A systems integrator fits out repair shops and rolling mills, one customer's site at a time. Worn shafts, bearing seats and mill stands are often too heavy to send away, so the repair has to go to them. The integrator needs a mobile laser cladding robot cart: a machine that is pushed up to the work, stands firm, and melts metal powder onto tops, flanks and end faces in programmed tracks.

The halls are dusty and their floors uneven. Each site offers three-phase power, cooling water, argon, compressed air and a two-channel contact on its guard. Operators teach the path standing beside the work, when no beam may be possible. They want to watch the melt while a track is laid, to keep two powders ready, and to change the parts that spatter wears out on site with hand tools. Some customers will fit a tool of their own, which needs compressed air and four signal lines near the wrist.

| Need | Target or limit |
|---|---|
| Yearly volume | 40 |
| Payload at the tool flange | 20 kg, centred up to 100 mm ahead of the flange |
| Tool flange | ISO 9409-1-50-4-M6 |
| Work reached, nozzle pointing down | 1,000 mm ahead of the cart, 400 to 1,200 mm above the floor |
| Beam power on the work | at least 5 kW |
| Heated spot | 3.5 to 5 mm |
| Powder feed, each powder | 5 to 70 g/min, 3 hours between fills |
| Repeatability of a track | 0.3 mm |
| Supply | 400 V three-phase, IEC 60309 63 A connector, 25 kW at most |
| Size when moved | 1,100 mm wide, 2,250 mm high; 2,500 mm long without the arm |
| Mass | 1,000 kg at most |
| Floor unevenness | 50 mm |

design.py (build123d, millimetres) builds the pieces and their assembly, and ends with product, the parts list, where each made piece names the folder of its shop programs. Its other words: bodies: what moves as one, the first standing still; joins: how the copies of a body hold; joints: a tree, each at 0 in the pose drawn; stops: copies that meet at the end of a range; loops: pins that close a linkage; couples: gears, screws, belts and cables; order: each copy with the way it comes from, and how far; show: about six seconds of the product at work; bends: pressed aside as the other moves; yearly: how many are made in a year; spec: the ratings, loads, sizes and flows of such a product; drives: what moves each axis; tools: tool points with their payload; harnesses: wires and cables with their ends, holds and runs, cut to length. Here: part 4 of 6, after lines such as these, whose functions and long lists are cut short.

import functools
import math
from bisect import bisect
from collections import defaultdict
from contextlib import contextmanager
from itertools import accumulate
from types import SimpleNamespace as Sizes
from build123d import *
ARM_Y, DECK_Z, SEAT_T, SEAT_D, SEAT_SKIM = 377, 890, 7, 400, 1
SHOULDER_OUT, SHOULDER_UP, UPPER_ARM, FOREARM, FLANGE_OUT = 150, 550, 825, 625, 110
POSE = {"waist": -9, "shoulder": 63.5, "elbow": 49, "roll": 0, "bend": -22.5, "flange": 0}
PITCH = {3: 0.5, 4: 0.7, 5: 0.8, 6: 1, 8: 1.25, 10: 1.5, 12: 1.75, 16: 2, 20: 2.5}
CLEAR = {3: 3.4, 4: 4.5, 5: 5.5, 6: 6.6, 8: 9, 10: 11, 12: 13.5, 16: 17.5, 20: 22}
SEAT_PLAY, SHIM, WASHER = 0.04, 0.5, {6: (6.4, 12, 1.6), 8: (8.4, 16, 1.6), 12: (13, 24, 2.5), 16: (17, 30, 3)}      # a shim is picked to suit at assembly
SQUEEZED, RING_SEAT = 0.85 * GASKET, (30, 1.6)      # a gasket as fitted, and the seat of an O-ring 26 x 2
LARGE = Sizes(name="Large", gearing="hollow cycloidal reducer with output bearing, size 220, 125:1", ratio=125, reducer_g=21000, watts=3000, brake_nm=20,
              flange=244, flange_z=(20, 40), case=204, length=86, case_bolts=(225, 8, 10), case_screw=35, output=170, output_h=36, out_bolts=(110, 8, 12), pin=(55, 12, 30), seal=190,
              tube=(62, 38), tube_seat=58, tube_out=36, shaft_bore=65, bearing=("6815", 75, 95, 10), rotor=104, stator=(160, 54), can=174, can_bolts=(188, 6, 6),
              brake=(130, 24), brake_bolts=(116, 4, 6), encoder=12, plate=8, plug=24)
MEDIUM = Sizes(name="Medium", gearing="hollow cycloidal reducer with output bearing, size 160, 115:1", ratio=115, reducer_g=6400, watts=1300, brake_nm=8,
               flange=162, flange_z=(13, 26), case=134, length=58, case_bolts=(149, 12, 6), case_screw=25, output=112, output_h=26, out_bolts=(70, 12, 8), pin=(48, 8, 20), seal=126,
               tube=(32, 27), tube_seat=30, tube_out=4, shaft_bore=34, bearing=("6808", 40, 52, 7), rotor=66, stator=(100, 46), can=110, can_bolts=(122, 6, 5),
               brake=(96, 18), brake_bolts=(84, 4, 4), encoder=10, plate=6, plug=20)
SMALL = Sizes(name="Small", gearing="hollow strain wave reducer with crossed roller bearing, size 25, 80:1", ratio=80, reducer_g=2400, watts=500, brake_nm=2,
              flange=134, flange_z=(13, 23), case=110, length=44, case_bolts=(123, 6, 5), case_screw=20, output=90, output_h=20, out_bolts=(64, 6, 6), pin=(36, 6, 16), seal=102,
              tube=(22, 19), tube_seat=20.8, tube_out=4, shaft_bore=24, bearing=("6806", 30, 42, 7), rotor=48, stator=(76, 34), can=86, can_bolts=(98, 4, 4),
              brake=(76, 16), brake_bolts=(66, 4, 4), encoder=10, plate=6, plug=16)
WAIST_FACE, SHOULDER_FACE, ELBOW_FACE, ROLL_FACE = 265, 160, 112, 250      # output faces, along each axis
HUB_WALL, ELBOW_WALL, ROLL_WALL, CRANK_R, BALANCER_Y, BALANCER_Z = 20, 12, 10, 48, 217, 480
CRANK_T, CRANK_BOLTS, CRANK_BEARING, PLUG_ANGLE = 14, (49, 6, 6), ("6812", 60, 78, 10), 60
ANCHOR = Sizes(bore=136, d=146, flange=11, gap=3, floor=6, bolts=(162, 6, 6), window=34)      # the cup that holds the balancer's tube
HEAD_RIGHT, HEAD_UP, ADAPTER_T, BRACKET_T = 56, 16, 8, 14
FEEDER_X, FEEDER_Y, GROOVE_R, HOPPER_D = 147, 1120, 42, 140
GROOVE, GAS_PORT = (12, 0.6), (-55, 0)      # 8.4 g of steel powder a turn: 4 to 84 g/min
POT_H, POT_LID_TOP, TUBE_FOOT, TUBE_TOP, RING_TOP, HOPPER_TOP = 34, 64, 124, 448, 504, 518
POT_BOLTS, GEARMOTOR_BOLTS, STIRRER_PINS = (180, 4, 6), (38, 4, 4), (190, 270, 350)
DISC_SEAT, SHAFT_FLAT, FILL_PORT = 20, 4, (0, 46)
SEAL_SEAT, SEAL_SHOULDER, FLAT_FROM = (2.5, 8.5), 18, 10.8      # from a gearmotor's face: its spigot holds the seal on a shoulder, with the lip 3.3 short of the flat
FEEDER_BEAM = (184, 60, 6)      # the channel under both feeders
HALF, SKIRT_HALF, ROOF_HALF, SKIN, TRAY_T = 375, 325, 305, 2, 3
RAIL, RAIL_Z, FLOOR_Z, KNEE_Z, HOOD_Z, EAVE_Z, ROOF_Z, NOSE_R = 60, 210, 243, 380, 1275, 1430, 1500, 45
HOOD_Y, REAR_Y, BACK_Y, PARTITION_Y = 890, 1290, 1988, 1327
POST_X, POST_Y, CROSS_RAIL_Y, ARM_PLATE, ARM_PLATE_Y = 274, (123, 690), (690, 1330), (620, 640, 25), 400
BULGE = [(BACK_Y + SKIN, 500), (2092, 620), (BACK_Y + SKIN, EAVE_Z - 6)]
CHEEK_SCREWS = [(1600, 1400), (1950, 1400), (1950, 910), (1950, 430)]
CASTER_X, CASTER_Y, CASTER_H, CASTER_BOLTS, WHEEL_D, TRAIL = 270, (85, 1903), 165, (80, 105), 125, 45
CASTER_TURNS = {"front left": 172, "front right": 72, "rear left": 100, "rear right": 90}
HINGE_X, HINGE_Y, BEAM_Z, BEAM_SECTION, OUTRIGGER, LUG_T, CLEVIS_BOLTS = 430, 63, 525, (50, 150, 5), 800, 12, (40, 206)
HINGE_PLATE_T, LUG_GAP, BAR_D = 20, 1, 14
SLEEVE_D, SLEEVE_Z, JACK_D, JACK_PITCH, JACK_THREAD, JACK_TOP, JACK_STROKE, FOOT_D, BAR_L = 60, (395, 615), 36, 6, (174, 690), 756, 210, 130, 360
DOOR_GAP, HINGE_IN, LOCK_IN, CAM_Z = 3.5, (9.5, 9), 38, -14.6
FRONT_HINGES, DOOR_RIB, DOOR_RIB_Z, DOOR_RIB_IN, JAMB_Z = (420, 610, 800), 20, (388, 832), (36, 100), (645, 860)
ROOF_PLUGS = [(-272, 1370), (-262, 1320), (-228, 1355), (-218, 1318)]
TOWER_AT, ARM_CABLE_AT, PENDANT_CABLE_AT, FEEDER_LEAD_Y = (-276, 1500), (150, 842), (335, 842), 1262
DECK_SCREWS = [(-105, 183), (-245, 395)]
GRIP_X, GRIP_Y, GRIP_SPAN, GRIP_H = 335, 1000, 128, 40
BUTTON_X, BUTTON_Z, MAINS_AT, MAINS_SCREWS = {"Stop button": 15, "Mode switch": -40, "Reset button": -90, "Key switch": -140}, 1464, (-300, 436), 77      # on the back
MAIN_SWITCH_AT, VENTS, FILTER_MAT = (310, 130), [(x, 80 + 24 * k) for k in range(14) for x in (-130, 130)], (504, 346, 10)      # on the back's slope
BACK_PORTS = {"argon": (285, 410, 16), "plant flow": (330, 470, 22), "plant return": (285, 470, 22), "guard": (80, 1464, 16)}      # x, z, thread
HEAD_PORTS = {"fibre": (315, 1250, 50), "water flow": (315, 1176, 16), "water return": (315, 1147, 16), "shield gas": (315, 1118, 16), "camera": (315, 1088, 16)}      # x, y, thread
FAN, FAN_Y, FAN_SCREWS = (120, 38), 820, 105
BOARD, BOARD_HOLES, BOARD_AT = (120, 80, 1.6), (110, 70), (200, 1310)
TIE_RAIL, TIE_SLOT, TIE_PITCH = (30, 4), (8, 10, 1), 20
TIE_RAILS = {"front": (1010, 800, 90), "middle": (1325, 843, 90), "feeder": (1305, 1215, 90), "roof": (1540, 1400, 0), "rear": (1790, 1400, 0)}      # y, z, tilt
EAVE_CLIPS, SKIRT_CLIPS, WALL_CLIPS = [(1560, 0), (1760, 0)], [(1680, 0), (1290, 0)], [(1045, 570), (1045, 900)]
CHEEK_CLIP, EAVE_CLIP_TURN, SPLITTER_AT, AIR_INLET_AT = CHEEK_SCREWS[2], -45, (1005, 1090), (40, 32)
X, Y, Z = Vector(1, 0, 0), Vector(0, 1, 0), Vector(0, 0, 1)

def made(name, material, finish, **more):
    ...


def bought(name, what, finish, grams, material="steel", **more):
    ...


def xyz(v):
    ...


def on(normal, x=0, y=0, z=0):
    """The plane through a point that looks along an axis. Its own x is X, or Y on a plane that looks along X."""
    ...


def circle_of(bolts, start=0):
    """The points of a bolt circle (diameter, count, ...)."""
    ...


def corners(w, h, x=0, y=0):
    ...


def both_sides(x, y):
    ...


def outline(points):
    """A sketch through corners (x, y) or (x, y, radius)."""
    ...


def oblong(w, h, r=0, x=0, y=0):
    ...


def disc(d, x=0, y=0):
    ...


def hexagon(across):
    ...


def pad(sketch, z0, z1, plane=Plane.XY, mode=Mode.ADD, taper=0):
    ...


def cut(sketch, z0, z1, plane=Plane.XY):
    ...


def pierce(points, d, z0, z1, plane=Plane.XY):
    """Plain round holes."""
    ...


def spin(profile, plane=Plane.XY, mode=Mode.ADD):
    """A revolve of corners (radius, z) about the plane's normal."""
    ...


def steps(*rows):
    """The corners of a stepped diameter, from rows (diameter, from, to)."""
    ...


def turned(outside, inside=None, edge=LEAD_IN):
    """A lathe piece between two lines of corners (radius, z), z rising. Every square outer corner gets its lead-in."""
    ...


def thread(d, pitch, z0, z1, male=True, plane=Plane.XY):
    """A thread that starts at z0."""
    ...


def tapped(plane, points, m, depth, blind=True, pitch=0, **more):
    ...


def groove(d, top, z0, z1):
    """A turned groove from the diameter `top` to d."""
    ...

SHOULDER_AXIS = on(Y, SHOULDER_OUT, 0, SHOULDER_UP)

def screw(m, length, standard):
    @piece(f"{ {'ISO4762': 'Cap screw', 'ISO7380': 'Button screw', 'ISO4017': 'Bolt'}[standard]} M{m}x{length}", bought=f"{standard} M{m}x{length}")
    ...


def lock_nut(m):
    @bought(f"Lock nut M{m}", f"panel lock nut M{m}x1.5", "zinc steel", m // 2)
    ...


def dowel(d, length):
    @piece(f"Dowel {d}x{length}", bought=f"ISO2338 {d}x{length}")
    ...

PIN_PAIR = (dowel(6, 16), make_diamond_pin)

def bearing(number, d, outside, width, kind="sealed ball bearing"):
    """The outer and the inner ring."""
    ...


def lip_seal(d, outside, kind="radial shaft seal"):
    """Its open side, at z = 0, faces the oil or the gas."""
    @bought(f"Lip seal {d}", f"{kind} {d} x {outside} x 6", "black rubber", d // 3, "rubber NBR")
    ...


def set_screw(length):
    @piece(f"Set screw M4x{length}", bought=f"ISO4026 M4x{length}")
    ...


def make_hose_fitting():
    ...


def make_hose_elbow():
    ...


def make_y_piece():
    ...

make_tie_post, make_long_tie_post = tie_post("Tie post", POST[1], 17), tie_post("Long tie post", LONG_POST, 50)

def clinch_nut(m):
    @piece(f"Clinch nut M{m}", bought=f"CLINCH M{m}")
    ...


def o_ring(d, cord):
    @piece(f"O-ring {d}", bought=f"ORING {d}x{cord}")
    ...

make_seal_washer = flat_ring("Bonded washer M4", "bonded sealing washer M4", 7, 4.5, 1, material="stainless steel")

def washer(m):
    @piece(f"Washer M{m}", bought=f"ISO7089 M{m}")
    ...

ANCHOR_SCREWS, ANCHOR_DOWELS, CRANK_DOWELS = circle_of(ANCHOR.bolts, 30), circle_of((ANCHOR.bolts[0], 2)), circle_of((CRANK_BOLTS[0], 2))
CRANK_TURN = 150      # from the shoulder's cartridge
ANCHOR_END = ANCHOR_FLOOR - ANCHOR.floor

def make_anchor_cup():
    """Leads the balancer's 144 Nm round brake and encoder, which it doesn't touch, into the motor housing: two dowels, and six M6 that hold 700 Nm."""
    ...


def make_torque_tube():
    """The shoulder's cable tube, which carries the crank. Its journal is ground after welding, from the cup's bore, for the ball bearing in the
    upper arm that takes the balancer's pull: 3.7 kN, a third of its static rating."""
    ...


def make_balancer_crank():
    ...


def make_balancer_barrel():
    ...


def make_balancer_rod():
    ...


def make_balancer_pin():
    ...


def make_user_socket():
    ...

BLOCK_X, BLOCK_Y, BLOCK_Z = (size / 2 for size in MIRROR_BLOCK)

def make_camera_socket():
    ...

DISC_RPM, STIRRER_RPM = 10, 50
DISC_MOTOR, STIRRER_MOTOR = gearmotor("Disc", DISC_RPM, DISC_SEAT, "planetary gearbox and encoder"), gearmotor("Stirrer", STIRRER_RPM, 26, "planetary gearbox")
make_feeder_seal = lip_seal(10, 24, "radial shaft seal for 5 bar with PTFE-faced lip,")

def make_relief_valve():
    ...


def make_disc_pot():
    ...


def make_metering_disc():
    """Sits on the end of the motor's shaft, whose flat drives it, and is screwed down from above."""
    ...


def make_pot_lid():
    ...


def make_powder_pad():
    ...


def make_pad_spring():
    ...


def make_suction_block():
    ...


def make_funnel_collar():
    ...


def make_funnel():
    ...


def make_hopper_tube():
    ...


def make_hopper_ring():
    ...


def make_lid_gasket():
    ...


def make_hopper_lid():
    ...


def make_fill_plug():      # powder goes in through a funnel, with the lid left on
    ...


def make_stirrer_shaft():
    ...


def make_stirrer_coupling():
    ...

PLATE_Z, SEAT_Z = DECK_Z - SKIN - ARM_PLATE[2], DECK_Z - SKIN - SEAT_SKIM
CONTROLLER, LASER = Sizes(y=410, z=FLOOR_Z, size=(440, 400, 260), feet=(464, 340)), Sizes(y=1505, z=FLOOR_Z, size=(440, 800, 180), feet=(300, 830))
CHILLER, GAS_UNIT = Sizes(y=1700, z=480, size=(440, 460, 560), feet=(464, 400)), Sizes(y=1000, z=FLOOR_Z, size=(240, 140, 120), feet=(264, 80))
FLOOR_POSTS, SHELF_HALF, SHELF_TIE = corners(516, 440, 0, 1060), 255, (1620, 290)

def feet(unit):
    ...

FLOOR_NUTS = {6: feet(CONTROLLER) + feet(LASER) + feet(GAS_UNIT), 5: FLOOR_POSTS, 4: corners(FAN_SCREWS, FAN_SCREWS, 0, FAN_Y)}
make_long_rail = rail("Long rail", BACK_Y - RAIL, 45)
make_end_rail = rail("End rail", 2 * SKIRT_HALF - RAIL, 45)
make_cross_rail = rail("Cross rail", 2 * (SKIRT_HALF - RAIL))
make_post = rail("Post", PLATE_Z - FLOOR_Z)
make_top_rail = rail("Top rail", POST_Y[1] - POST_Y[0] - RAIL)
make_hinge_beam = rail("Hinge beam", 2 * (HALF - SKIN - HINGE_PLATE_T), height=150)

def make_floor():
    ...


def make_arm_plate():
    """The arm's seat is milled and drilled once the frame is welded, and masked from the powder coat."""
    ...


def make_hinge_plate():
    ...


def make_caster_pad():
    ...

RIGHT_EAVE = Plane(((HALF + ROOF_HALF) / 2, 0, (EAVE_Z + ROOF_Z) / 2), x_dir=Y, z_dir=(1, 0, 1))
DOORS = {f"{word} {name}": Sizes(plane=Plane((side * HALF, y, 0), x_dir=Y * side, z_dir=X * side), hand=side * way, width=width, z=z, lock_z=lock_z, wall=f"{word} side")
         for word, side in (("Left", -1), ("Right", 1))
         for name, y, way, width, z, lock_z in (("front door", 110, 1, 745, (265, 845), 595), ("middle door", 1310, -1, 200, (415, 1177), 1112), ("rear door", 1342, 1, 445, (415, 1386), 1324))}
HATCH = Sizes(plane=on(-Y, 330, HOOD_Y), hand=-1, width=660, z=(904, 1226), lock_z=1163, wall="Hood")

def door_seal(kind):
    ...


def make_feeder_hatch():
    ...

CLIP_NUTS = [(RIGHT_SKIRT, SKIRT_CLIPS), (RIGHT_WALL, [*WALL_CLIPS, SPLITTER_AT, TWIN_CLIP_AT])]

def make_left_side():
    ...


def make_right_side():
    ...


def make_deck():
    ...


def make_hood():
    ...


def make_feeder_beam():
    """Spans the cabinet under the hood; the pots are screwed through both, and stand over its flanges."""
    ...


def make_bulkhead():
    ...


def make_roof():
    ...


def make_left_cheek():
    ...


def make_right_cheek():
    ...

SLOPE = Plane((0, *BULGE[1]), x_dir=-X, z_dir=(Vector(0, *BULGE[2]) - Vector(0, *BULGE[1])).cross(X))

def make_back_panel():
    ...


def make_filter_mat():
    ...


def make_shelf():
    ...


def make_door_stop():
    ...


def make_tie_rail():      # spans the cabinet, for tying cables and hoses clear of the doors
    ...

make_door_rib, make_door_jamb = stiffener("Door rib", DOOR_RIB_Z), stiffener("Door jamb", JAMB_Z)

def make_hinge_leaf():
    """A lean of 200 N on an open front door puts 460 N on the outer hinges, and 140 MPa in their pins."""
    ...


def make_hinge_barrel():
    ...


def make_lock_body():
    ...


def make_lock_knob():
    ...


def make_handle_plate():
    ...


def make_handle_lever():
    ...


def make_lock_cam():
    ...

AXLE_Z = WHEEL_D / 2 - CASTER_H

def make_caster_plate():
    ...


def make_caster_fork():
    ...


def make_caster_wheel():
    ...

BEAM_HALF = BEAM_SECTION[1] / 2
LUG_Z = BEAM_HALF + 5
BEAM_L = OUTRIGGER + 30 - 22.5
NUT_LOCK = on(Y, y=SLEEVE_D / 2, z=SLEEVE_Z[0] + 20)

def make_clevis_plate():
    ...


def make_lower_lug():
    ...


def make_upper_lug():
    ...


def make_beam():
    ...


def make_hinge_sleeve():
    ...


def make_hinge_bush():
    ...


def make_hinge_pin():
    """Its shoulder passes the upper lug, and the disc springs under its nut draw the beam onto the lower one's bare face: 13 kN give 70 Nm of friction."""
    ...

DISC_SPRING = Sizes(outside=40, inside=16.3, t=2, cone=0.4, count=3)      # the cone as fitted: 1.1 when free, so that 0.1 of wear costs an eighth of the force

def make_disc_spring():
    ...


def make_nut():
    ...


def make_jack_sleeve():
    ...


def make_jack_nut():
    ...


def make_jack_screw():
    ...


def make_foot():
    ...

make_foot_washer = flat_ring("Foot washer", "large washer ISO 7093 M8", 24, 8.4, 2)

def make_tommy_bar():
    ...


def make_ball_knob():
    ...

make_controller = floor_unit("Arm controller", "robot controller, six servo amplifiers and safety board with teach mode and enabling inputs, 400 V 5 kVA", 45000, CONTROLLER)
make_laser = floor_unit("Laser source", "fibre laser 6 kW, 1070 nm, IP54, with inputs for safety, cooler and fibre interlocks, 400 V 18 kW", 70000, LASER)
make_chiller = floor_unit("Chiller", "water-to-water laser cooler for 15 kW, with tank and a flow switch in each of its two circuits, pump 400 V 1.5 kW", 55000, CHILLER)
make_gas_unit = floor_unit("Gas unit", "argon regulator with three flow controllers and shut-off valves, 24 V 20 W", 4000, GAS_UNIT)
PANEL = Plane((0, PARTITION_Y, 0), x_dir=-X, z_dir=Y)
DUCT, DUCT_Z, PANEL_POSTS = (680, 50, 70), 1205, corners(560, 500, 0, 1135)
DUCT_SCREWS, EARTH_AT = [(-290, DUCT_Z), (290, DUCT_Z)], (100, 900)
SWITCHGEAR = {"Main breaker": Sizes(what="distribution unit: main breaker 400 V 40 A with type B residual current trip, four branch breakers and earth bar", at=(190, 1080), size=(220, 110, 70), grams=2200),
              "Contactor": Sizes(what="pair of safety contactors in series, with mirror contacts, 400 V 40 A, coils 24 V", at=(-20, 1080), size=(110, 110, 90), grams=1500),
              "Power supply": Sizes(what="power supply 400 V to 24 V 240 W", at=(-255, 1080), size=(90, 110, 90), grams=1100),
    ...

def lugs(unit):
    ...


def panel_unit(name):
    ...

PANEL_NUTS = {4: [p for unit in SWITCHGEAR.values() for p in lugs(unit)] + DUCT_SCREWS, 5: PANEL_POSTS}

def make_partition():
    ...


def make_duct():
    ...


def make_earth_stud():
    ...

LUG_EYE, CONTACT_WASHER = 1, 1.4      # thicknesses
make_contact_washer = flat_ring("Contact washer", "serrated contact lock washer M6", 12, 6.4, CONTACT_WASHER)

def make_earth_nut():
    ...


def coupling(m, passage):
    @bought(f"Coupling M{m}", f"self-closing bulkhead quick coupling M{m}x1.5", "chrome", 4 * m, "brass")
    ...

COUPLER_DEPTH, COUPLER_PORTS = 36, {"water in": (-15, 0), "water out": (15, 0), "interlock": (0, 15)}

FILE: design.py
@bought("Fibre coupler", "water-cooled bulkhead fibre coupler with plug interlock, 6 kW", "steel", 1100, "stainless steel")
def make_fibre_coupler():
    m = HEAD_PORTS["fibre"][2]
    with BuildPart() as coupler:
        turned(steps((m - 4, -COUPLER_DEPTH, -12), (m, -12, 0), (m + 8, 0, 30), (40, 30, 70)))
        thread(m, 1.5, -12, 0)
    return coupler.part


@bought("Fan", "axial fan 120 x 38 with guards and filter mat, 24 V 12 W, 240 m3/h", "black plastic", 420, "PBT-GF30")
def make_fan():
    side, high = FAN
    with BuildPart() as fan:
        pad(oblong(side, side, 6) - disc(side - 6), 0, high)
        pad(disc(46) + oblong(side - 4, 6) + oblong(6, side - 4), 4, high)
        pierce(corners(FAN_SCREWS, FAN_SCREWS), CLEAR[4], 0, high)
    return fan.part


@bought("Mains inlet", "CEE appliance inlet, 5 poles, 400 V 63 A", "red plastic", 520, "PA6")
def make_mains_inlet():      # IEC 60309
    with BuildPart() as inlet:
        pad(oblong(100, 100, 8), 0, 6)
        spin([(0, -40), *steps((70, -40, 0), (76, 0, 70), (69, 70, 20)), (0, 20)])
        for x, y in circle_of((36, 5)):
            pad(disc(8, x, y), 20, 62)
        pierce(corners(MAINS_SCREWS, MAINS_SCREWS), CLEAR[4], 0, 6)
    return inlet.part


ISOLATOR = "lockable main switch, 3 poles with unswitched N and earth terminals, 400 V 63 A"


@bought("Main switch", ISOLATOR, "yellow plastic", 330, "PA6")
def make_main_switch():
    with BuildPart() as switch:
        pad(oblong(92, 92, 6), 0, 6)
        pad(disc(70), -70, 0)
        spin([(0, -12.1), *steps((20.2, -12.1, -7.9), (12.1, -7.9, 6)), (0, 6)], mode=Mode.SUBTRACT)
        pierce(corners(MAINS_SCREWS, MAINS_SCREWS), CLEAR[4], 0, 6)
    return switch.part


@bought("Main switch handle", ISOLATOR, "red plastic", 45, "PA6")
def make_main_switch_handle():
    with BuildPart() as handle:
        spin([(0, -12), *steps((20, -12, -8), (12, -8, 6.1), (60, 6.1, 16)), (0, 16)])
        pad(oblong(14, 58, 5), 16, 36, taper=3)
    return handle.part


@bought("Pull handle", "round bar pull handle 8 x 128, M4", "steel", 75, "stainless steel")
def make_pull_handle():
    with BuildPart() as handle:
        with BuildLine(Plane.YZ):
            FilletPolyline((-GRIP_SPAN / 2, 0), (-GRIP_SPAN / 2, GRIP_H), (GRIP_SPAN / 2, GRIP_H), (GRIP_SPAN / 2, 0), radius=12)
        sweep(disc(8, 0, -GRIP_SPAN / 2))
        tapped(on(-Z), both_sides(0, GRIP_SPAN / 2), 4, 10)
    return handle.part


@made("Feeder board", "FR4", "green")
def make_feeder_board():
    with BuildPart() as board:
        pad(oblong(*BOARD[:2]), 0, BOARD[2])
        pierce(corners(*BOARD_HOLES), 3.2, 0, BOARD[2])
    return board.part


@bought("Board spacer", "hexagon spacer M3 x 10, male and female", "brass", 2, "brass")
def make_board_spacer():
    with BuildPart() as spacer:
        pad(hexagon(5.5), 0, 10)
        pad(disc(3), -5, 0)
        thread(3, PITCH[3], -5, 0)
        tapped(on(Z, z=10), [(0, 0)], 3, 6)
    return spacer.part


@functools.cache
def gland(m, passage):
    @bought(f"Gland M{m}", f"cable gland M{m}x1.5", "black plastic", m, "PA6")
    def make():
        with BuildPart() as fitting:
            spin(steps((m, -10, 0), (m + 3, 0, 18), (passage, 18, -10)))
            pad(hexagon(m + 5) - disc(passage), 0, 5)
            thread(m, 1.5, -10, 0)
        return fitting.part
    return make


@bought("Roof socket", "circular panel socket M16, 2 poles, 5 A", "steel", 35, "zinc")
def make_roof_socket():
    with BuildPart() as socket:
        turned(steps((16, -10, 0), (26, 0, 30), (16, 30, 40)))
        thread(16, 1.5, -10, 0)
        thread(16, 1.5, 40, 30)
    return socket.part


@bought("Roof plug", "circular cable plug M16, 2 poles, 5 A", "steel", 50, "zinc")
def make_roof_plug():
    with BuildPart() as plug:
        turned(steps((25, 0, 20), (21, 20, 56)) + steps((15, 64, 82)))
        tapped(on(-Z), [(0, 0)], 16, 13, pitch=1.5)
    return plug.part


@bought("Signal tower", "signal tower with three lamps on a pole, 24 V 5 W", "#ecebe8 plastic", 600, "PC")
def make_signal_tower():
    with BuildPart() as tower:
        turned(steps((16, -12, 0), (40, 0, 34), (26, 34, 66), (22, 66, 290), (34, 290, 316), (60, 320, 362), (57, 362, 492)), edge=1)
        for z in (404, 447):
            groove(54, 57, z, z + 2)
        thread(16, 1.5, -12, 0)
    return tower.part


@bought("Stop button", "emergency stop button 22 mm, two break contacts, 24 V", "red plastic", 80, "PA6")
def make_stop_button():
    with BuildPart() as button:
        turned(steps((20, -40, -14), (22, -14, 0), (30, 0, 16), (40, 16, 30)))
        thread(22, 1.5, -14, 0)
    return button.part


@bought("Reset button", "push button 22 mm, two make contacts, 24 V", "blue plastic", 40, "PA6")
def make_reset_button():
    with BuildPart() as button:
        turned(steps((20, -40, -14), (22, -14, 0), (30, 0, 10), (23, 10, 13)))
        thread(22, 1.5, -14, 0)
    return button.part


def key_switch(name, what):
    @bought(name, what, "chrome", 90, "zinc")
    def make():
        with BuildPart() as switch:
            turned(steps((20, -40, -14), (22, -14, 0), (30, 0, 10), (20, 10, 22)))
            cut(oblong(2, 9), 12, 22)
            thread(22, 1.5, -14, 0)
        return switch.part
    return make


make_key_switch = key_switch("Key switch", "key switch 22 mm, two make contacts, key withdrawn only when off, 24 V")
make_mode_switch = key_switch("Mode switch", "key selector 22 mm, teach or automatic, one contact for each, key withdrawn in both, 24 V")
PENDANT = "teach pendant with enabling switch and stop button, 24 V"
PENDANT_L, PENDANT_TILT, PENDANT_BACK, PENDANT_FACE, PENDANT_STOP = 250, 17, 30, 22, (203, 0, 139)
PENDANT_SEAM = Plane(Pos(0, 0, -3) * Rot(0, -PENDANT_TILT, 0) * Pos(0, 0, PENDANT_BACK))
PENDANT_SCREEN = (62, 96, 4, 160)


def pendant_outline():
    """A keypad that widens into the screen's end."""
    half = [(0, 52, 36), (80, 52, 90), (135, 76, 80), (PENDANT_L, 76, 58)]
    return outline(half + [(x, -y, r) for x, y, r in half[::-1]])


@bought("Pendant", PENDANT, "#26262b plastic", 1050, "PC-ABS")
def make_pendant():
    x, y, top = PENDANT_STOP
    with BuildPart() as back:
        pad(pendant_outline(), -PENDANT_BACK, 0, PENDANT_SEAM)
        fillet(back.faces().sort_by(Axis(PENDANT_SEAM.origin, PENDANT_SEAM.z_dir))[0].edges(), 16)
        pad(oblong(34, 84, 14, 148), 0, 58, taper=-5)
        pad(oblong(20, 56, 8, 24), 0, 14)
        pad(oblong(*PENDANT_SCREEN), 0, PENDANT_FACE - 3, PENDANT_SEAM)
        pad(disc(24, x, y), 80, top)
    return back.part


@bought("Pendant face", PENDANT, "#e9ebec plastic", 350, "PC-ABS")
def make_pendant_face():
    with BuildPart() as face:
        pad(pendant_outline(), 0, PENDANT_FACE, PENDANT_SEAM)
        fillet(face.faces().sort_by(Axis(PENDANT_SEAM.origin, PENDANT_SEAM.z_dir))[-1].edges(), 11)
        with Locations(PENDANT_SEAM.location * Pos(68, 0, PENDANT_FACE)), GridLocations(22, 24, 4, 3):      # keys
            Box(16, 18, 3)
        cut(oblong(*PENDANT_SCREEN), 0, PENDANT_FACE, PENDANT_SEAM)
        pierce([PENDANT_STOP[:2]], 24, 80, PENDANT_STOP[2])
    return face.part


@bought("Pendant stop", PENDANT, "red plastic", 20, "PA6")
def make_pendant_stop():
    with BuildPart() as button:
        spin([(0, 0), (12, 0), (15, 16, 3), (0, 16)], on(Z, *PENDANT_STOP))
    return button.part


@bought("Test coupon", "steel round 124 x 24, a workpiece for trial tracks", "steel", 2270, prop=True)
def make_test_coupon():
    with BuildPart() as coupon:
        turned(steps((124, 0, 24)), edge=1)
    return coupon.part


# ================================================================ Assembly
PLACES, SHAPES, BODIES, POSTS, PORTS = defaultdict(list), {}, defaultdict(list, cart=[]), {}, {}
JOINS, JOINTS, STOPS, BENDS, COUPLES, DRIVES, OPEN_STEPS = [], [], [], [], [], [], [[]]
HERE, FLIP, AISLE_Z = Location(), Rot(180, 0, 0), 720


def point(frame, *at):
    return xyz((frame * Pos(*at or (0, 0, 0))).position)


def way_of(frame, way):
    return [round(c, 7) for c in (frame * Pos(*way)).position - frame.position]


def facing(way, *at):
    return on(way, *at).location


def copy(make, link, place):
    SHAPES[make.title] = make
    PLACES[make.title].append(place)
    BODIES[link].append(f"{make.title}-{len(PLACES[make.title])}")
    return BODIES[link][-1]


def step(names, frame, way=Z, travel=150, path=None, **more):
    """A step of the order. way and path lie in the frame."""
    route = {"path": [way_of(frame, move) for move in path]} if path else {"from": way_of(frame, way), "travel": travel}
    OPEN_STEPS[-1].append({"put": list(names), **route, **more})


def join(how, name, *others):
    JOINS.extend([name, other, how] for other in others)


def put(make, link, place=HERE, way=Z, travel=150, to=None, **more):
    """One copy in a step of its own; to: (join, the copies that it is joined to)."""
    name = copy(make, link, place)
    step([name], place, way, travel, **more)
    if to:
        join(to[0], name, *to[1:])
    return name


def put_unit(makes, links, place, way=Z, travel=150, **more):
    names = [copy(make, link, place) for make, link in zip(makes, links)]
    step(names, place, way, travel, **more)
    return names


def screws(m, length, link, frame, points=((0, 0),), standard="ISO4762", **route):
    names = [copy(screw(m, length, standard), link, frame * Pos(x, y)) for x, y in points]
    step(names, frame, **route or {"travel": length + 3})
    return names


@contextmanager
def group(name, frame, way=Z, travel=300, **more):
    """Pieces that are built aside and go in as one."""
    OPEN_STEPS.append([])
    yield
    inner = OPEN_STEPS.pop()
    OPEN_STEPS[-1].append({"group": name, "steps": inner})
    step([f"@{name}"], frame, way, travel, **more)


def joint(name, parent, child, frame, axis=Z, kind="hinge", **more):
    JOINTS.append({"name": name, "type": kind, "on": parent, "moves": child, "at": point(frame), "axis": way_of(frame, axis), **more})


def stop(name, at, *between):
    STOPS.append({"joint": name, "at": at, "between": list(between)})


def drive(name, by, rated, peak, speed, **more):
    DRIVES.append({"joint": name, "by": list(by), "rated": rated, "peak": peak, "speed": speed, **more})


def clinch(sheet, far_face, nuts):
    for m, points in nuts.items():
        names = [copy(clinch_nut(m), "cart", far_face * Pos(x, y) * FLIP) for x, y in points]
        step(names, far_face, -Z, 10)
        JOINS.extend([name, sheet, "press"] for name in names)


def put_sheet(make, place, far_face, nuts, way, travel, *welded_to):
    """A sheet that gets its clinch nuts on the press and is then welded in."""
    with group(make.title.lower(), place, way, travel):
        sheet = put(make, "cart", place)
        clinch(sheet, far_face, nuts)
    join("weld", sheet, *welded_to)
    return sheet


def washered(make_under, t, m, length, link, frame, points, standard="ISO4762"):
    step([copy(make_under, link, frame * Pos(x, y)) for x, y in points], frame, travel=5)
    screws(m, length, link, frame * Pos(0, 0, t), points, standard)


def weld_body():
    """MIG-welded frame; the skins are stitch-welded to it and to each other, and ground flush."""
    rail_x, top_z = SKIRT_HALF - RAIL / 2, PLATE_Z - RAIL / 2
    left = put(make_long_rail, "cart", Pos(-rail_x, BACK_Y / 2, RAIL_Z) * Rot(0, 0, -90))
    across = [put(make_end_rail, "cart", Pos(0, y, RAIL_Z) * Rot(0, 0, turn), to=("weld", left)) for y, turn in ((RAIL / 2, 0), (BACK_Y - RAIL / 2, 180))]
    across += [put(make_cross_rail, "cart", Pos(0, y, RAIL_Z), to=("weld", left)) for y in CROSS_RAIL_Y]
    right = put(make_long_rail, "cart", Pos(rail_x, BACK_Y / 2, RAIL_Z) * Rot(0, 0, 90), to=("weld", *across))
    for x, long_rail in ((-CASTER_X, left), (CASTER_X, right)):
        for y in CASTER_Y:
            put(make_caster_pad, "cart", Pos(x, y, CASTER_H), -Z, 100, to=("weld", long_rail))
    underside = Pos(0, 0, FLOOR_Z - TRAY_T)
    floor = put_sheet(make_floor, underside, underside, FLOOR_NUTS, Z, 150, left, right)
    posts = [put(make_post, "cart", Pos(x, y, (FLOOR_Z + PLATE_Z) / 2) * Rot(0, -90, 0), X, to=("weld", floor)) for x in (-POST_X, POST_X) for y in POST_Y]
    tops = [put(make_top_rail, "cart", Pos(x, sum(POST_Y) / 2, top_z) * Rot(0, 0, 90), to=("weld", *pair)) for x, pair in ((-POST_X, posts[:2]), (POST_X, posts[2:]))]
    beam = put(make_hinge_beam, "cart", Pos(0, HINGE_Y, BEAM_Z), -Y, to=("weld", *posts[::2]))
    for side in (-X, X):
        put(make_hinge_plate, "cart", on(side, 0, HINGE_Y, BEAM_Z).offset(HALF - SKIN - HINGE_PLATE_T).location, to=("weld", beam))
    put(make_arm_plate, "cart", Pos(0, 0, PLATE_Z), to=("weld", *posts, *tops))
    put_sheet(make_shelf, HERE, Pos(0, 0, CHILLER.z - TRAY_T), {6: feet(CHILLER)}, Z, 300, floor)
    sides = [fit_side(make, way) for make, way in ((make_left_side, -X), (make_right_side, X))]
    join("weld", floor, *sides)
    partition = put_sheet(make_partition, PANEL.location, PANEL.offset(-TRAY_T).location, PANEL_NUTS, Y, 600, *sides)
    put(make_earth_stud, "cart", PANEL.location * Pos(*EARTH_AT), travel=40, to=("weld", partition))
    for name, (y, z, tilt) in TIE_RAILS.items():
        strip = POSTS[f"{name} rail"] = copy(make_tie_rail, "cart", Pos(0, y, z) * Rot(tilt, 0, 0) * Pos(0, 0, -TIE_RAIL[1] / 2))
        step([strip], HERE, path=[(0, -60 if z > DOORS["Left middle door"].z[1] else HOOD_Y + 60 - y, 0), (0, 0, ROOF_Z - z)])
        join("weld", strip, *sides)
    put(make_deck, "cart", travel=700, to=("weld", *sides))
    with group("hood", HERE, travel=600):
        hood = put(make_hood, "cart")
        channel = put(make_feeder_beam, "cart", way=-Z, travel=80, to=("weld", hood))
        for x in (4, HATCH.width - 4):
            put(make_door_stop, "cart", HATCH.plane.location * Pos(-x, HATCH.lock_z, -SKIN - 6) * Rot(0, 0, 90), -Z, 30, to=("weld", hood))
    join("weld", hood, *sides)
    join("weld", channel, *sides)
    put(make_bulkhead, "cart", on(-Y, y=REAR_Y + SKIN).location, Y, 300, to=("weld", *sides, hood))
    put_sheet(make_roof, HERE, RIGHT_EAVE.offset(-SKIN).location, {5: EAVE_CLIPS}, Z, 150, *sides)


def fit_side(make, way):
    """A side with its three doors, hung on the bench."""
    with group(make.title.lower(), HERE, way):
        wall = put(make, "cart")
        clinch(wall, on(way).offset(HALF - SKIN).location, {5: [(y, way.X * z) for y, z in CHEEK_SCREWS]})
        for plane, points in CLIP_NUTS if way.X > 0 else ():
            clinch(wall, plane.offset(-SKIN).location, {5: points})
        for name, door in DOORS.items():
            if door.wall == make.title:
                hang_door(name.lower(), door, wall)
    return wall


def hang_door(link, door, wall):
    frame, front = door.plane.location, "front" in link
    upright = lambda x, z: frame * Pos(door.hand * x, sum(z) / 2, -SKIN - DOOR_RIB / 2) * Rot(0, 0, 90)
    pivots = [frame * Pos(door.hand * HINGE_IN[0], z, -HINGE_IN[1]) * Plane((0, 0, 0), x_dir=X * door.hand, z_dir=-Y * door.hand).location
              for z in (FRONT_HINGES if front else (door.z[0] + 80, door.z[1] - 50))]
    with group(link, frame, -Z, 60):
        leaf = put(door.make, link, frame)
        for pivot in pivots:
            fixed, barrel = put_unit((make_hinge_leaf, make_hinge_barrel), ("cart", link), pivot, -Y, 40)
            join("weld", barrel, leaf)
            join("weld", fixed, wall)
        for x in (DOOR_RIB_IN[0], door.width - DOOR_RIB_IN[1]) if front else ():
            put(make_door_rib, link, upright(x, DOOR_RIB_Z), -Z, 30, to=("weld", leaf))
    if front:      # the outrigger's hinge plate backs the wall at the two lower hinges, and the jamb on it at the upper one
        put(make_door_jamb, "cart", upright(-DOOR_RIB - 6, JAMB_Z), -Z, 30, to=("weld", wall, f"Hinge plate-{1 + (door.hand > 0)}"))
    strip = put(make_door_stop, "cart", frame * Pos(door.hand * (door.width - 4), door.lock_z, -SKIN - 6) * Rot(0, 0, 90), -Z, 30, to=("weld", wall))
    joint(link, "cart", link, pivots[0], range=[0, 93], after={f"{link} lock": 90}, holds_by="hand")
    stop(link, 0, leaf, strip)


def from_the_back(make, link, frame, lift, points=((0, 0),)):
    """A step inside the cabinet, reached through its open back."""
    x, y, z = point(frame, 0, 0, lift)
    step([copy(make, link, frame * Pos(*p)) for p in points], HERE, path=[way_of(frame, Z * lift), (-x / 2, 0, (AISLE_Z - z) * (z < EAVE_Z)), (0, BACK_Y + 300 - y, 0)])


def fit_lock(lock, link, frame, makes=(make_lock_body, make_lock_knob)):
    pair = put_unit(makes, (link, lock), frame, travel=40)
    from_the_back(lock_nut(16), link, frame * Pos(0, 0, -SKIN) * FLIP, 25)
    from_the_back(make_lock_cam, lock, frame * Pos(0, 0, CAM_Z) * FLIP, 15)
    from_the_back(screw(5, 8, "ISO7380"), lock, frame * Pos(0, 0, CAM_Z - 3) * FLIP, 15)
    joint(lock, link, lock, frame, holds_by=pair)


def fit_locks():
    for name, door in DOORS.items():
        seal = put(door_seal(name.split(maxsplit=1)[1]), "cart", door.plane.location * Pos(door.hand * door.width / 2, 0), travel=80, to=("glue", f"{door.wall}-1"))
        BENDS.append([seal, f"{name}-1"])
        frame = door.plane.location * Pos(door.hand * (door.width - LOCK_IN), door.lock_z) * Rot(0, 0, 90 - 90 * door.hand)
        fit_lock(f"{name.lower()} lock", name.lower(), frame, *[(make_handle_plate, make_handle_lever)] * ("front" in name))
    frame = HATCH.plane.location      # the hatch hooks over its sill and is swung in
    with group("feeder hatch", HERE, path=[(0, 0, 15), (0, -100, 0)], turn={"at": [0, HOOD_Y, HATCH.z[0]], "axis": [1, 0, 0], "angle": 12}):
        hatch = put(make_feeder_hatch, "cart", frame)
        for x in (100, HATCH.width - 100):
            put(make_door_stop, "cart", frame * Pos(-x, HATCH.z[0] + 4, -SKIN - 6), -Z, 30, to=("weld", hatch))
    join("rests", hatch, "Hood-1")
    for word, x, turn in (("left", LOCK_IN - HATCH.width, 180), ("right", -LOCK_IN, 0)):
        fit_lock(f"{word} hatch lock", "cart", frame * Pos(x, HATCH.lock_z) * Rot(0, 0, turn))


def fit_casters():
    for (name, turn), (y, x) in zip(CASTER_TURNS.items(), [(y, x) for y in CASTER_Y for x in (-CASTER_X, CASTER_X)]):
        top = Pos(x, y, CASTER_H)
        axle = top * Rot(0, 0, turn) * Pos(TRAIL, 0, AXLE_Z) * Rot(90, 0, 0)
        step([copy(make_caster_plate, "cart", top), copy(make_caster_fork, f"{name} fork", top * Rot(0, 0, turn)), copy(make_caster_wheel, f"{name} wheel", axle)], HERE, -Z, 60)
        for u, v in corners(*CASTER_BOLTS):
            screws(10, 16, "cart", top * Pos(0, 0, -5) * FLIP, [(u, v)], "ISO4017", path=[(0, 0, 17), (2 * u, 0.4 * v, 0)])
        joint(f"{name} swivel", "cart", f"{name} fork", top * Pos(0, 0, -17))
        joint(f"{name} wheel", f"{name} fork", f"{name} wheel", axle)


def fit_outrigger(name, o):
    beam, jack, foot, bar = (f"{name} {word}" for word in ("outrigger", "jack", "foot", "bar"))
    wall, pivot = on(X * o.side, o.side * HALF, HINGE_Y, BEAM_Z).location, Pos(o.side * HINGE_X, HINGE_Y, BEAM_Z)
    swung = pivot * Rot(0, 0, o.turn)
    tip = swung * Pos(OUTRIGGER, 0, -BEAM_Z) * Rot(0, 0, o.bar)
    with group(f"{name} clevis", wall, travel=60):
        plate = put(make_clevis_plate, "cart", wall)
        lugs = [put(make, "cart", pivot * Pos(0, 0, z) * Rot(0, 0, 90 + 90 * o.side), -X, 30, to=("weld", plate))
                for make, z in ((make_lower_lug, -LUG_Z - LUG_T), (make_upper_lug, LUG_Z + LUG_GAP))]
    screws(12, 30, "cart", wall * Pos(0, 0, LUG_T), corners(*CLEVIS_BOLTS))
    with group(beam, swung, X, 100):
        tube = put(make_beam, beam, swung * Pos(BEAM_L / 2 - 30, 0))
        eye = put(make_hinge_sleeve, beam, swung, travel=170, to=("weld", tube))
        sleeve = put(make_jack_sleeve, beam, tip, travel=220, to=("weld", tube))
        bushes = [put(make_hinge_bush, beam, swung * turn * Pos(0, 0, BEAM_HALF + 2), travel=40, to=("press", eye)) for turn in (HERE, FLIP)]
        put(make_jack_nut, beam, tip, -Z, 60, to=("glue", sleeve))
        put(set_screw(8), beam, tip * NUT_LOCK.location, travel=20)
    put(make_hinge_pin, "cart", pivot * Pos(0, 0, LUG_Z), travel=230)
    below = pivot * Pos(0, 0, -LUG_Z - LUG_T) * FLIP
    for k in range(DISC_SPRING.count):
        put(make_disc_spring, "cart", below * Pos(0, 0, k * DISC_SPRING.t), travel=40)
    put(make_nut, "cart", below * Pos(0, 0, DISC_SPRING.count * DISC_SPRING.t + DISC_SPRING.cone), travel=40)
    spindle = put(make_jack_screw, jack, tip, travel=600, lead=JACK_PITCH, at=point(tip))
    put(make_foot, foot, tip, -Z, 60)
    put(make_foot_washer, jack, tip * Pos(0, 0, 13.8) * FLIP, travel=30)
    screws(8, 16, jack, tip * Pos(0, 0, 11.8) * FLIP, standard="ISO7380")
    across = tip * Pos(0, 0, JACK_TOP - 18) * Rot(0, 90, 0)
    put(make_tommy_bar, bar, across * Pos(0, 0, o.out), travel=BAR_L)
    knobs = [put(make_ball_knob, bar, across * Pos(0, 0, o.out) * turn * Pos(0, 0, BAR_L / 2 - 14), travel=30) for turn in (HERE, FLIP)]
    free = BAR_L / 2 - 14 - 14.3
    joint(beam, "cart", beam, pivot, range=[a - o.turn for a in o.swing], holds_by=[lugs[0], bushes[1]], after={jack: 1800 - o.bar})
    # A jack also winds 100 mm further down, which lifts the cart; upward it runs off its thread but stays captive
    joint(jack, beam, jack, tip * Pos(0, 0, SLEEVE_Z[0]), kind="screw", pitch=JACK_PITCH, range=[0, 360 * JACK_STROKE / JACK_PITCH], comes_out=True)
    joint(foot, jack, foot, tip * Pos(0, 0, 30))
    joint(bar, jack, bar, across, kind="slide", range=[-free - o.out, free - o.out], holds_by="hand")
    for knob, end in zip(knobs, (-free, free)):
        stop(bar, end - o.out, knob, spindle)


def panel_mounted(make, frame, m=16):
    name = put(make, "cart", frame, travel=60)
    from_the_back(lock_nut(m), "cart", frame * Pos(0, 0, -SKIN) * FLIP, 45)
    return name


BOARD_FRAME = PANEL.location * Pos(*BOARD_AT, 10)
PENDANT_FRAME = Pos(136, 718, DECK_Z) * Rot(0, 0, -20)
COWL_EARTH = on(-Y, -200, BACK_Y, 465).location
MAINS_FRAME, SWITCH_FRAME = on(Y, MAINS_AT[0], BULGE[0][0], MAINS_AT[1]).location, SLOPE.location * Pos(*MAIN_SWITCH_AT)


def fit_outside():
    screws(10, 20, "cart", Pos(0, 0, DECK_Z), DECK_SCREWS, "ISO4017")
    for x, y in ROOF_PLUGS:
        panel_mounted(make_roof_socket, Pos(x, y, ROOF_Z))
        put(make_roof_plug, "cart", Pos(x, y, ROOF_Z + 30), travel=30)
    panel_mounted(make_signal_tower, Pos(*TOWER_AT, ROOF_Z))
    panel_mounted(gland(40, 24), Pos(*ARM_CABLE_AT, DECK_Z), 40)
    panel_mounted(gland(16, 8), Pos(*PENDANT_CABLE_AT, DECK_Z))
    for name, (x, y, m) in HEAD_PORTS.items():
        frame = Pos(x, y, HOOD_Z)
        PORTS[name] = panel_mounted({"fibre": make_fibre_coupler, "camera": make_camera_socket}.get(name, coupling(16, 4)), frame, m), frame
    for side in (-1, 1):
        panel_mounted(gland(16, 8), Pos(side * FEEDER_X, FEEDER_LEAD_Y, HOOD_Z))
        put(make_pull_handle, "cart", Pos(side * GRIP_X, GRIP_Y, HOOD_Z), travel=30)
        from_the_back(screw(4, 8, "ISO4762"), "cart", Pos(side * GRIP_X, GRIP_Y, HOOD_Z - SKIN) * FLIP, 12, both_sides(0, GRIP_SPAN / 2))


def clamp_earth(stud):
    """A lock washer and a nut press the ring lug onto the stud's bare collar."""
    put(make_contact_washer, "cart", stud * Pos(0, 0, 6 + LUG_EYE), travel=800)
    put(make_earth_nut, "cart", stud * Pos(0, 0, 6 + LUG_EYE + CONTACT_WASHER), travel=800)

def fit_cabinet():
    panel = PANEL.location
    for name, unit in SWITCHGEAR.items():
        put(panel_unit(name), "cart", panel, travel=800)
        screws(4, 10, "cart", panel * Pos(0, 0, 4), lugs(unit), travel=800)
    put(make_duct, "cart", panel, travel=800)
    screws(4, 8, "cart", panel * Pos(0, 0, 2), DUCT_SCREWS, "ISO7380", travel=800)
    step([copy(make_board_spacer, "cart", BOARD_FRAME * Pos(x, y, -10)) for x, y in corners(*BOARD_HOLES)], panel, travel=800)
    put(make_feeder_board, "cart", BOARD_FRAME, travel=800)
    screws(3, 6, "cart", BOARD_FRAME * Pos(0, 0, BOARD[2]), corners(*BOARD_HOLES), travel=800)
    POSTS["panel"] = [put(make_tie_post, "cart", panel * Pos(*at), travel=800) for at in PANEL_POSTS]
    clamp_earth(panel * Pos(*EARTH_AT))
    POSTS["floor"] = [put(make_tie_post, "cart", Pos(*at, FLOOR_Z), path=[(0, 0, 300), (0, BACK_Y, 0)]) for at in FLOOR_POSTS]
    put(make_fan, "cart", Pos(0, FAN_Y, FLOOR_Z), path=[(0, 0, 5), (0, BACK_Y, 0)])
    screws(4, 45, "cart", Pos(0, 0, FLOOR_Z + FAN[1]), FLOOR_NUTS[4], path=[(0, 0, 60), (0, BACK_Y, 0)])
    for make, unit, lift in ((make_controller, CONTROLLER, 260), (make_gas_unit, GAS_UNIT, 5), (make_laser, LASER, 5), (make_chiller, CHILLER, 5)):
        put(make, "cart", Pos(0, 0, unit.z), path=[(0, 0, lift), (0, BACK_Y, 0)])
        for x, y in feet(unit):
            past = math.copysign(max(unit.size[0] / 2 + 12 - abs(x), 0), x) if y < unit.y else 0  # a foot ahead of the case is reached round its side
            screws(6, 12, "cart", Pos(x, y, unit.z + 4), path=[(0, 0, lift + 16)] + [(past, 0, 0)] * bool(past) + [(0, BACK_Y, 0)])
    with group("rear cowl", HERE, Y, 500):
        back = put(make_back_panel, "cart")
        for frame in (MAINS_FRAME, SWITCH_FRAME):
            clinch(back, frame * Pos(0, 0, -SKIN), {4: corners(MAINS_SCREWS, MAINS_SCREWS)})
        put(make_earth_stud, "cart", COWL_EARTH, travel=40, to=("weld", back))
        for make, way in ((make_left_cheek, -X), (make_right_cheek, X)):
            put(make, "cart", way=way, travel=40, to=("weld", back))
        put(make_filter_mat, "cart", SLOPE.location * Pos(0, (VENTS[0][1] + VENTS[-1][1]) / 2, -SKIN) * FLIP, travel=30, to=("glue", back))
        for make in (make_stop_button, make_mode_switch, make_reset_button, make_key_switch):
            frame = on(Y, BUTTON_X[make.title], BULGE[0][0], BUTTON_Z).location
            PORTS[make.title] = put(make, "cart", frame, travel=60), frame
            put(lock_nut(22), "cart", frame * Pos(0, 0, -SKIN) * FLIP, travel=45)
        for name, (x, z, m) in BACK_PORTS.items():
            frame = on(Y, x, BULGE[0][0], z).location
            PORTS[name] = put({"guard": make_user_socket, "argon": coupling(16, 4)}.get(name, coupling(22, 9)), "cart", frame, travel=60), frame
            put(lock_nut(m), "cart", frame * Pos(0, 0, -SKIN) * FLIP, travel=35)
        put(make_mains_inlet, "cart", MAINS_FRAME, travel=60)
        clamp_earth(COWL_EARTH)
        isolator = put_unit((make_main_switch, make_main_switch_handle), ("cart", "main switch"), SWITCH_FRAME, travel=90)
        joint("main switch", "cart", "main switch", SWITCH_FRAME, holds_by=isolator)
        for frame in (MAINS_FRAME, SWITCH_FRAME):
            screws(4, 12, "cart", frame * Pos(0, 0, 6), corners(MAINS_SCREWS, MAINS_SCREWS))
    for side in (-1, 1):
        screws(5, 10, "cart", on(X * side, side * (HALF + SKIN)).location, [(y, side * z) for y, z in CHEEK_SCREWS if side < 0 or (y, z) != CHEEK_CLIP], "ISO7380")


def fit_feeder(name, frame):
    wheel, stirrer = f"{name} disc", f"{name} stirrer"
    with group(f"{name} pot", frame, travel=260):
        pot = put(make_disc_pot, "cart", frame)
        put(make_feeder_seal, "cart", frame * Pos(0, 0, SEAL_SEAT[1]) * FLIP, Z, 40, to=("press", pot))
        PORTS[f"{name} gas"] = port("cart", frame * Pos(*GAS_PORT) * FLIP)
        motor = put_unit(DISC_MOTOR, ("cart", wheel), frame * FLIP, travel=50)
        washered(make_seal_washer, 1, 4, 12, "cart", frame * Pos(0, 0, 5), circle_of(GEARMOTOR_BOLTS, 45))
        put(make_metering_disc, wheel, frame, travel=40)
        screws(4, 10, wheel, frame * Pos(0, 0, DISC_SEAT + 3))
        put(make_relief_valve, "cart", frame * on(-Y, y=-102.5, z=20).location, travel=20)
    with group(f"{name} pot lid", frame, travel=60):
        put(make_pot_lid, "cart", frame)
        put(o_ring(146, 2), "cart", frame * Pos(0, 0, 31.3), -Z, 20)
        for x, y in both_sides(0, GROOVE_R):
            put(make_pad_spring, "cart", frame * Pos(x, y, 39), -Z, 30)
            put(make_powder_pad, "cart", frame * Pos(x, y), -Z, 30)
    screws(6, 35, "cart", frame * Pos(0, 0, POT_LID_TOP - 7), circle_of(POT_BOLTS, 45))
    from_the_back(screw(6, 20, "ISO4762"), "cart", frame * Pos(0, 0, -SKIN - FEEDER_BEAM[2]) * FLIP, 240, circle_of(POT_BOLTS, 45))
    for x, y in both_sides(0, GROOVE_R):
        put(o_ring(26, 2), "cart", frame * Pos(x, y, POT_LID_TOP - RING_SEAT[1] / 2), travel=20)
    put(make_suction_block, "cart", frame * Pos(0, -GROOVE_R), travel=50)
    PORTS[f"{name} outlet"] = port("cart", frame * Pos(0, -GROOVE_R, 84), make_y_piece if name == "right" else make_hose_elbow)
    PORTS[f"{name} pot"] = port("cart", frame * Pos(60, -25, POT_LID_TOP))
    hopper = frame * Pos(0, GROOVE_R)
    put(make_funnel_collar, "cart", hopper, travel=40)
    put(o_ring(26, 2), "cart", hopper * Pos(0, 0, 76 - RING_SEAT[1] / 2), travel=20)
    with group(f"{name} hopper", hopper, travel=80):      # its neck goes in with thread locker
        funnel = put(make_funnel, "cart", hopper)
        tube = put(make_hopper_tube, "cart", hopper * Pos(0, 0, (TUBE_FOOT + TUBE_TOP) / 2) * Rot(0, -90, 0), X, 60, to=("glue", funnel))
        put(make_hopper_ring, "cart", hopper, travel=40, to=("glue", tube))
    PORTS[f"{name} hopper"] = port("cart", hopper * on(X, HOPPER_D / 2 + 1, 0, 466).location)
    put(make_lid_gasket, "cart", hopper * Pos(0, 0, RING_TOP), travel=20)
    with group(f"{name} hopper lid", hopper, travel=420):
        lid = put(make_hopper_lid, "cart", hopper)
        put(make_feeder_seal, "cart", hopper * Pos(0, 0, HOPPER_TOP - SEAL_SEAT[1]), travel=40, to=("press", lid))
        top_motor = put_unit(STIRRER_MOTOR, ("cart", stirrer), hopper * Pos(0, 0, HOPPER_TOP), travel=50)
        washered(make_seal_washer, 1, 4, 20, "cart", hopper * Pos(0, 0, RING_TOP + SQUEEZED) * FLIP, circle_of(GEARMOTOR_BOLTS, 45))
        put(make_stirrer_coupling, stirrer, hopper, -Z, 30)
        with group(stirrer, hopper, -Z, 30):
            shaft = put(make_stirrer_shaft, stirrer, hopper * Plane((0, 0, 305), x_dir=Z, z_dir=X).location)
            for z in STIRRER_PINS:
                put(dowel(4, 80), stirrer, hopper * on(X, -40, 0, z).location, travel=60, to=("press", shaft))      # and secured with retaining compound
        for z in (482, 498):
            put(set_screw(8), stirrer, hopper * on(X, 12, 0, z).location, path=[(0, 0, 12), (0, -40, 0)])
    put(make_fill_plug, "cart", hopper * Pos(*FILL_PORT, HOPPER_TOP), travel=30)
    joint(wheel, "cart", wheel, frame)
    joint(stirrer, "cart", stirrer, hopper * Pos(0, 0, HOPPER_TOP))
    drive(wheel, motor, 4, 8, 6 * DISC_RPM)
    drive(stirrer, top_motor, 4, 8, 6 * STIRRER_RPM)


def port(link, frame, make=make_hose_fitting):
    return put(make, link, frame, travel=20), frame


BASE = Pos(0, ARM_Y, SEAT_Z + SEAT_T) * Rot(0, 0, -90)
WAIST = BASE * Rot(0, 0, POSE["waist"])
UPPER = WAIST * Pos(SHOULDER_OUT, 0, SHOULDER_UP) * Rot(0, POSE["shoulder"], 0)
BENT = UPPER * Pos(0, 0, UPPER_ARM) * Rot(0, POSE["elbow"], 0)
ROLLED = BENT * Rot(0, 0, POSE["roll"])
WRIST = ROLLED * Pos(0, 0, FOREARM)
TILT = WRIST * Rot(0, POSE["bend"], 0)
TOOL = TILT * Rot(0, 0, POSE["flange"])
HEAD = TOOL * Plane((-HEAD_UP, HEAD_RIGHT, FLANGE_OUT + ADAPTER_T + BRACKET_T + BLOCK_Y), x_dir=Y, z_dir=-X).location
# Rated torques stay under the motor's at 3000 rpm times the ratio, at 85% (cycloidal) or 70% (strain wave, hypoid); the speeds keep each motor to 3000 rpm,
# the flange's while the bend axis stands still: that axis turns it too, and the controller slows the two when they move together
CARTRIDGES = {"waist": Sizes(size=LARGE, frame=WAIST * on(-Z, z=WAIST_FACE).location * Rot(0, 0, -45), output=BASE * on(-Z, z=WAIST_FACE).location,
                             case="shoulder", driven="cart", torque=(900, 1500), speed=144),
              "shoulder": Sizes(size=LARGE, frame=WAIST * SHOULDER_AXIS.offset(SHOULDER_FACE).location * Rot(0, 0, 135), output=UPPER * on(Y, y=SHOULDER_FACE).location,
                                case="shoulder", driven="upper arm", torque=(1000, 2000), speed=144),
              "elbow": Sizes(size=MEDIUM, frame=BENT * on(Y, y=ELBOW_FACE).location * Rot(0, 0, -90), output=UPPER * on(Y, y=ELBOW_FACE, z=UPPER_ARM).location,
                             case="elbow", driven="upper arm", torque=(400, 800), speed=156),
              "roll": Sizes(size=SMALL, frame=BENT * Pos(0, 0, ROLL_FACE) * Rot(0, 0, -120), output=ROLLED * Pos(0, 0, ROLL_FACE), case="elbow", driven="forearm", torque=(80, 150), speed=225)}


def fit_cartridge(name, make_post_or_stud):
    c = CARTRIDGES[name]
    s, make, frame, link, rotor = c.size, c.size.make, c.frame, c.case, f"{name} rotor"
    with group(f"{name} cartridge", frame, travel=-s.end + 80):
        case, output, hub = copy(make.case, link, frame), copy(make.output, c.driven, c.output), copy(make.input, rotor, frame)
        step([case, output, hub], frame)
        put(lip_seal(s.output, s.seal), link, frame * Pos(0, 0, -12), travel=30, to=("press", case))
        shaft = put(make.shaft, rotor, frame, -Z, to=("glue", hub))
        magnets = put(make.magnets, rotor, frame, -Z, to=("glue", shaft))
        with group(f"{name} motor", frame, -Z, 150):
            housing = put(make.housing, link, frame)
            outer, inner = put_unit(bearing(*s.bearing), (link, rotor), frame * Pos(0, 0, s.can_end + 4))
            c.stator = put(make.stator, link, frame, to=("glue", housing))
        join("glue", outer, housing)
        join("press", inner, shaft)
        screws(s.can_bolts[2], 16, link, frame * Pos(0, 0, -s.length - 8) * FLIP, circle_of(s.can_bolts))
        c.brake, brake_disc = put_unit((make.brake, make.brake_disc), (link, rotor), frame, -Z)
        join("glue", brake_disc, shaft)
        c.encoder, scale_ring = put_unit((make.encoder, make.encoder_ring), (link, rotor), frame, -Z)
        join("glue", scale_ring, shaft)
        anchored, rear_bolts = name == "shoulder", circle_of(s.brake_bolts, 45)
        if anchored:
            screws(s.brake_bolts[2], 50, link, frame * Pos(0, 0, s.encoder_end) * FLIP, rear_bolts)
            for pin, (x, y) in zip(PIN_PAIR, ANCHOR_DOWELS):
                put(pin, link, frame * Pos(x, y, s.can_end - 8), -Z, 20, to=("press", housing))
        with group(f"{name} cable tube", frame, -Z, 280):
            plate = put(make_anchor_cup, link, frame) if anchored else put(make.plate, link, frame * Pos(0, 0, s.end))
            put(make_torque_tube if anchored else make.tube, link, frame, to=("weld", plate))
        if anchored:
            screws(ANCHOR.bolts[2], 20, link, frame * Pos(0, 0, s.can_end - ANCHOR.flange) * FLIP, ANCHOR_SCREWS)
        else:
            screws(s.brake_bolts[2], 55 if s is LARGE else 40, link, frame * Pos(0, 0, s.end) * FLIP, rear_bolts)
        c.post = put(make_post_or_stud, link, frame * Pos(s.post_r, 0, ANCHOR_END if anchored else s.end) * FLIP, travel=20)
    screws(s.case_bolts[2], s.case_screw, link, frame * Pos(0, 0, -s.flange_z[0]), circle_of(s.case_bolts, 180 / s.case_bolts[1]))
    put(dowel(*s.pin[1:]), c.driven, c.output * Pos(-s.pin[0], 0, -s.pin[2] / 2), travel=30, to=("press", output))
    joint(rotor, link, rotor, frame * Pos(0, 0, -s.length))
    COUPLES.append({"follows": rotor, "drive": name, "ratio": s.ratio if name == "elbow" else -s.ratio, "between": [hub, output], "unit": True})
    drive(name, (c.stator, magnets), *c.torque, c.speed, brake=True)


def screw_to_output(name, wall, length):
    """Hardened washers keep the castings under 200 MPa; at the shoulder 8 x 60 kN then hold 3900 Nm by friction, and the dowel clocks the link."""
    c = CARTRIDGES[name]
    _, count, m = c.size.out_bolts
    washered(washer(m), WASHER[m][2], m, length, c.driven, c.output * Pos(0, 0, wall), circle_of(c.size.out_bolts, 180 / count))


CRANK = CARTRIDGES["shoulder"].frame * Pos(0, 0, LARGE.tube_out) * Rot(0, 0, CRANK_TURN)


def fit_balancer():
    """The crank stands with the shoulder; the cylinder pulls the upper arm back toward upright."""
    for x, y in CRANK_DOWELS:
        put(dowel(6, 16), "shoulder", CRANK * Pos(x, y, -8), travel=20, to=("press", "Torque tube-1"))
    put(make_balancer_crank, "shoulder", CRANK)
    screws(6, 20, "shoulder", CRANK * Pos(0, 0, 7.5), circle_of(CRANK_BOLTS, 30))
    pin, anchor, axis = Vector(point(CRANK, CRANK_R, 0, CRANK_T + 7)), Vector(point(UPPER, 0, BALANCER_Y, BALANCER_Z)), way_of(UPPER, Y)
    barrel, rod = Plane(anchor, x_dir=pin - anchor, z_dir=axis).location, Plane(pin, x_dir=anchor - pin, z_dir=axis).location
    step([copy(make_balancer_barrel, "balancer", barrel), copy(make_balancer_rod, "balancer rod", rod)], barrel)
    for link, eye in (("upper arm", barrel), ("shoulder", rod)):
        put(make_balancer_pin, link, eye * Pos(0, 0, -7), travel=40)
    drawn = (pin - anchor).length
    joint("balancer", "upper arm", "balancer", barrel, range=[-12, 12])
    joint("balancer rod", "balancer", "balancer rod", barrel * Pos(200, 0), X, "slide", range=[BALANCER_Z - CRANK_R - drawn - 2, BALANCER_Z + CRANK_R - drawn])
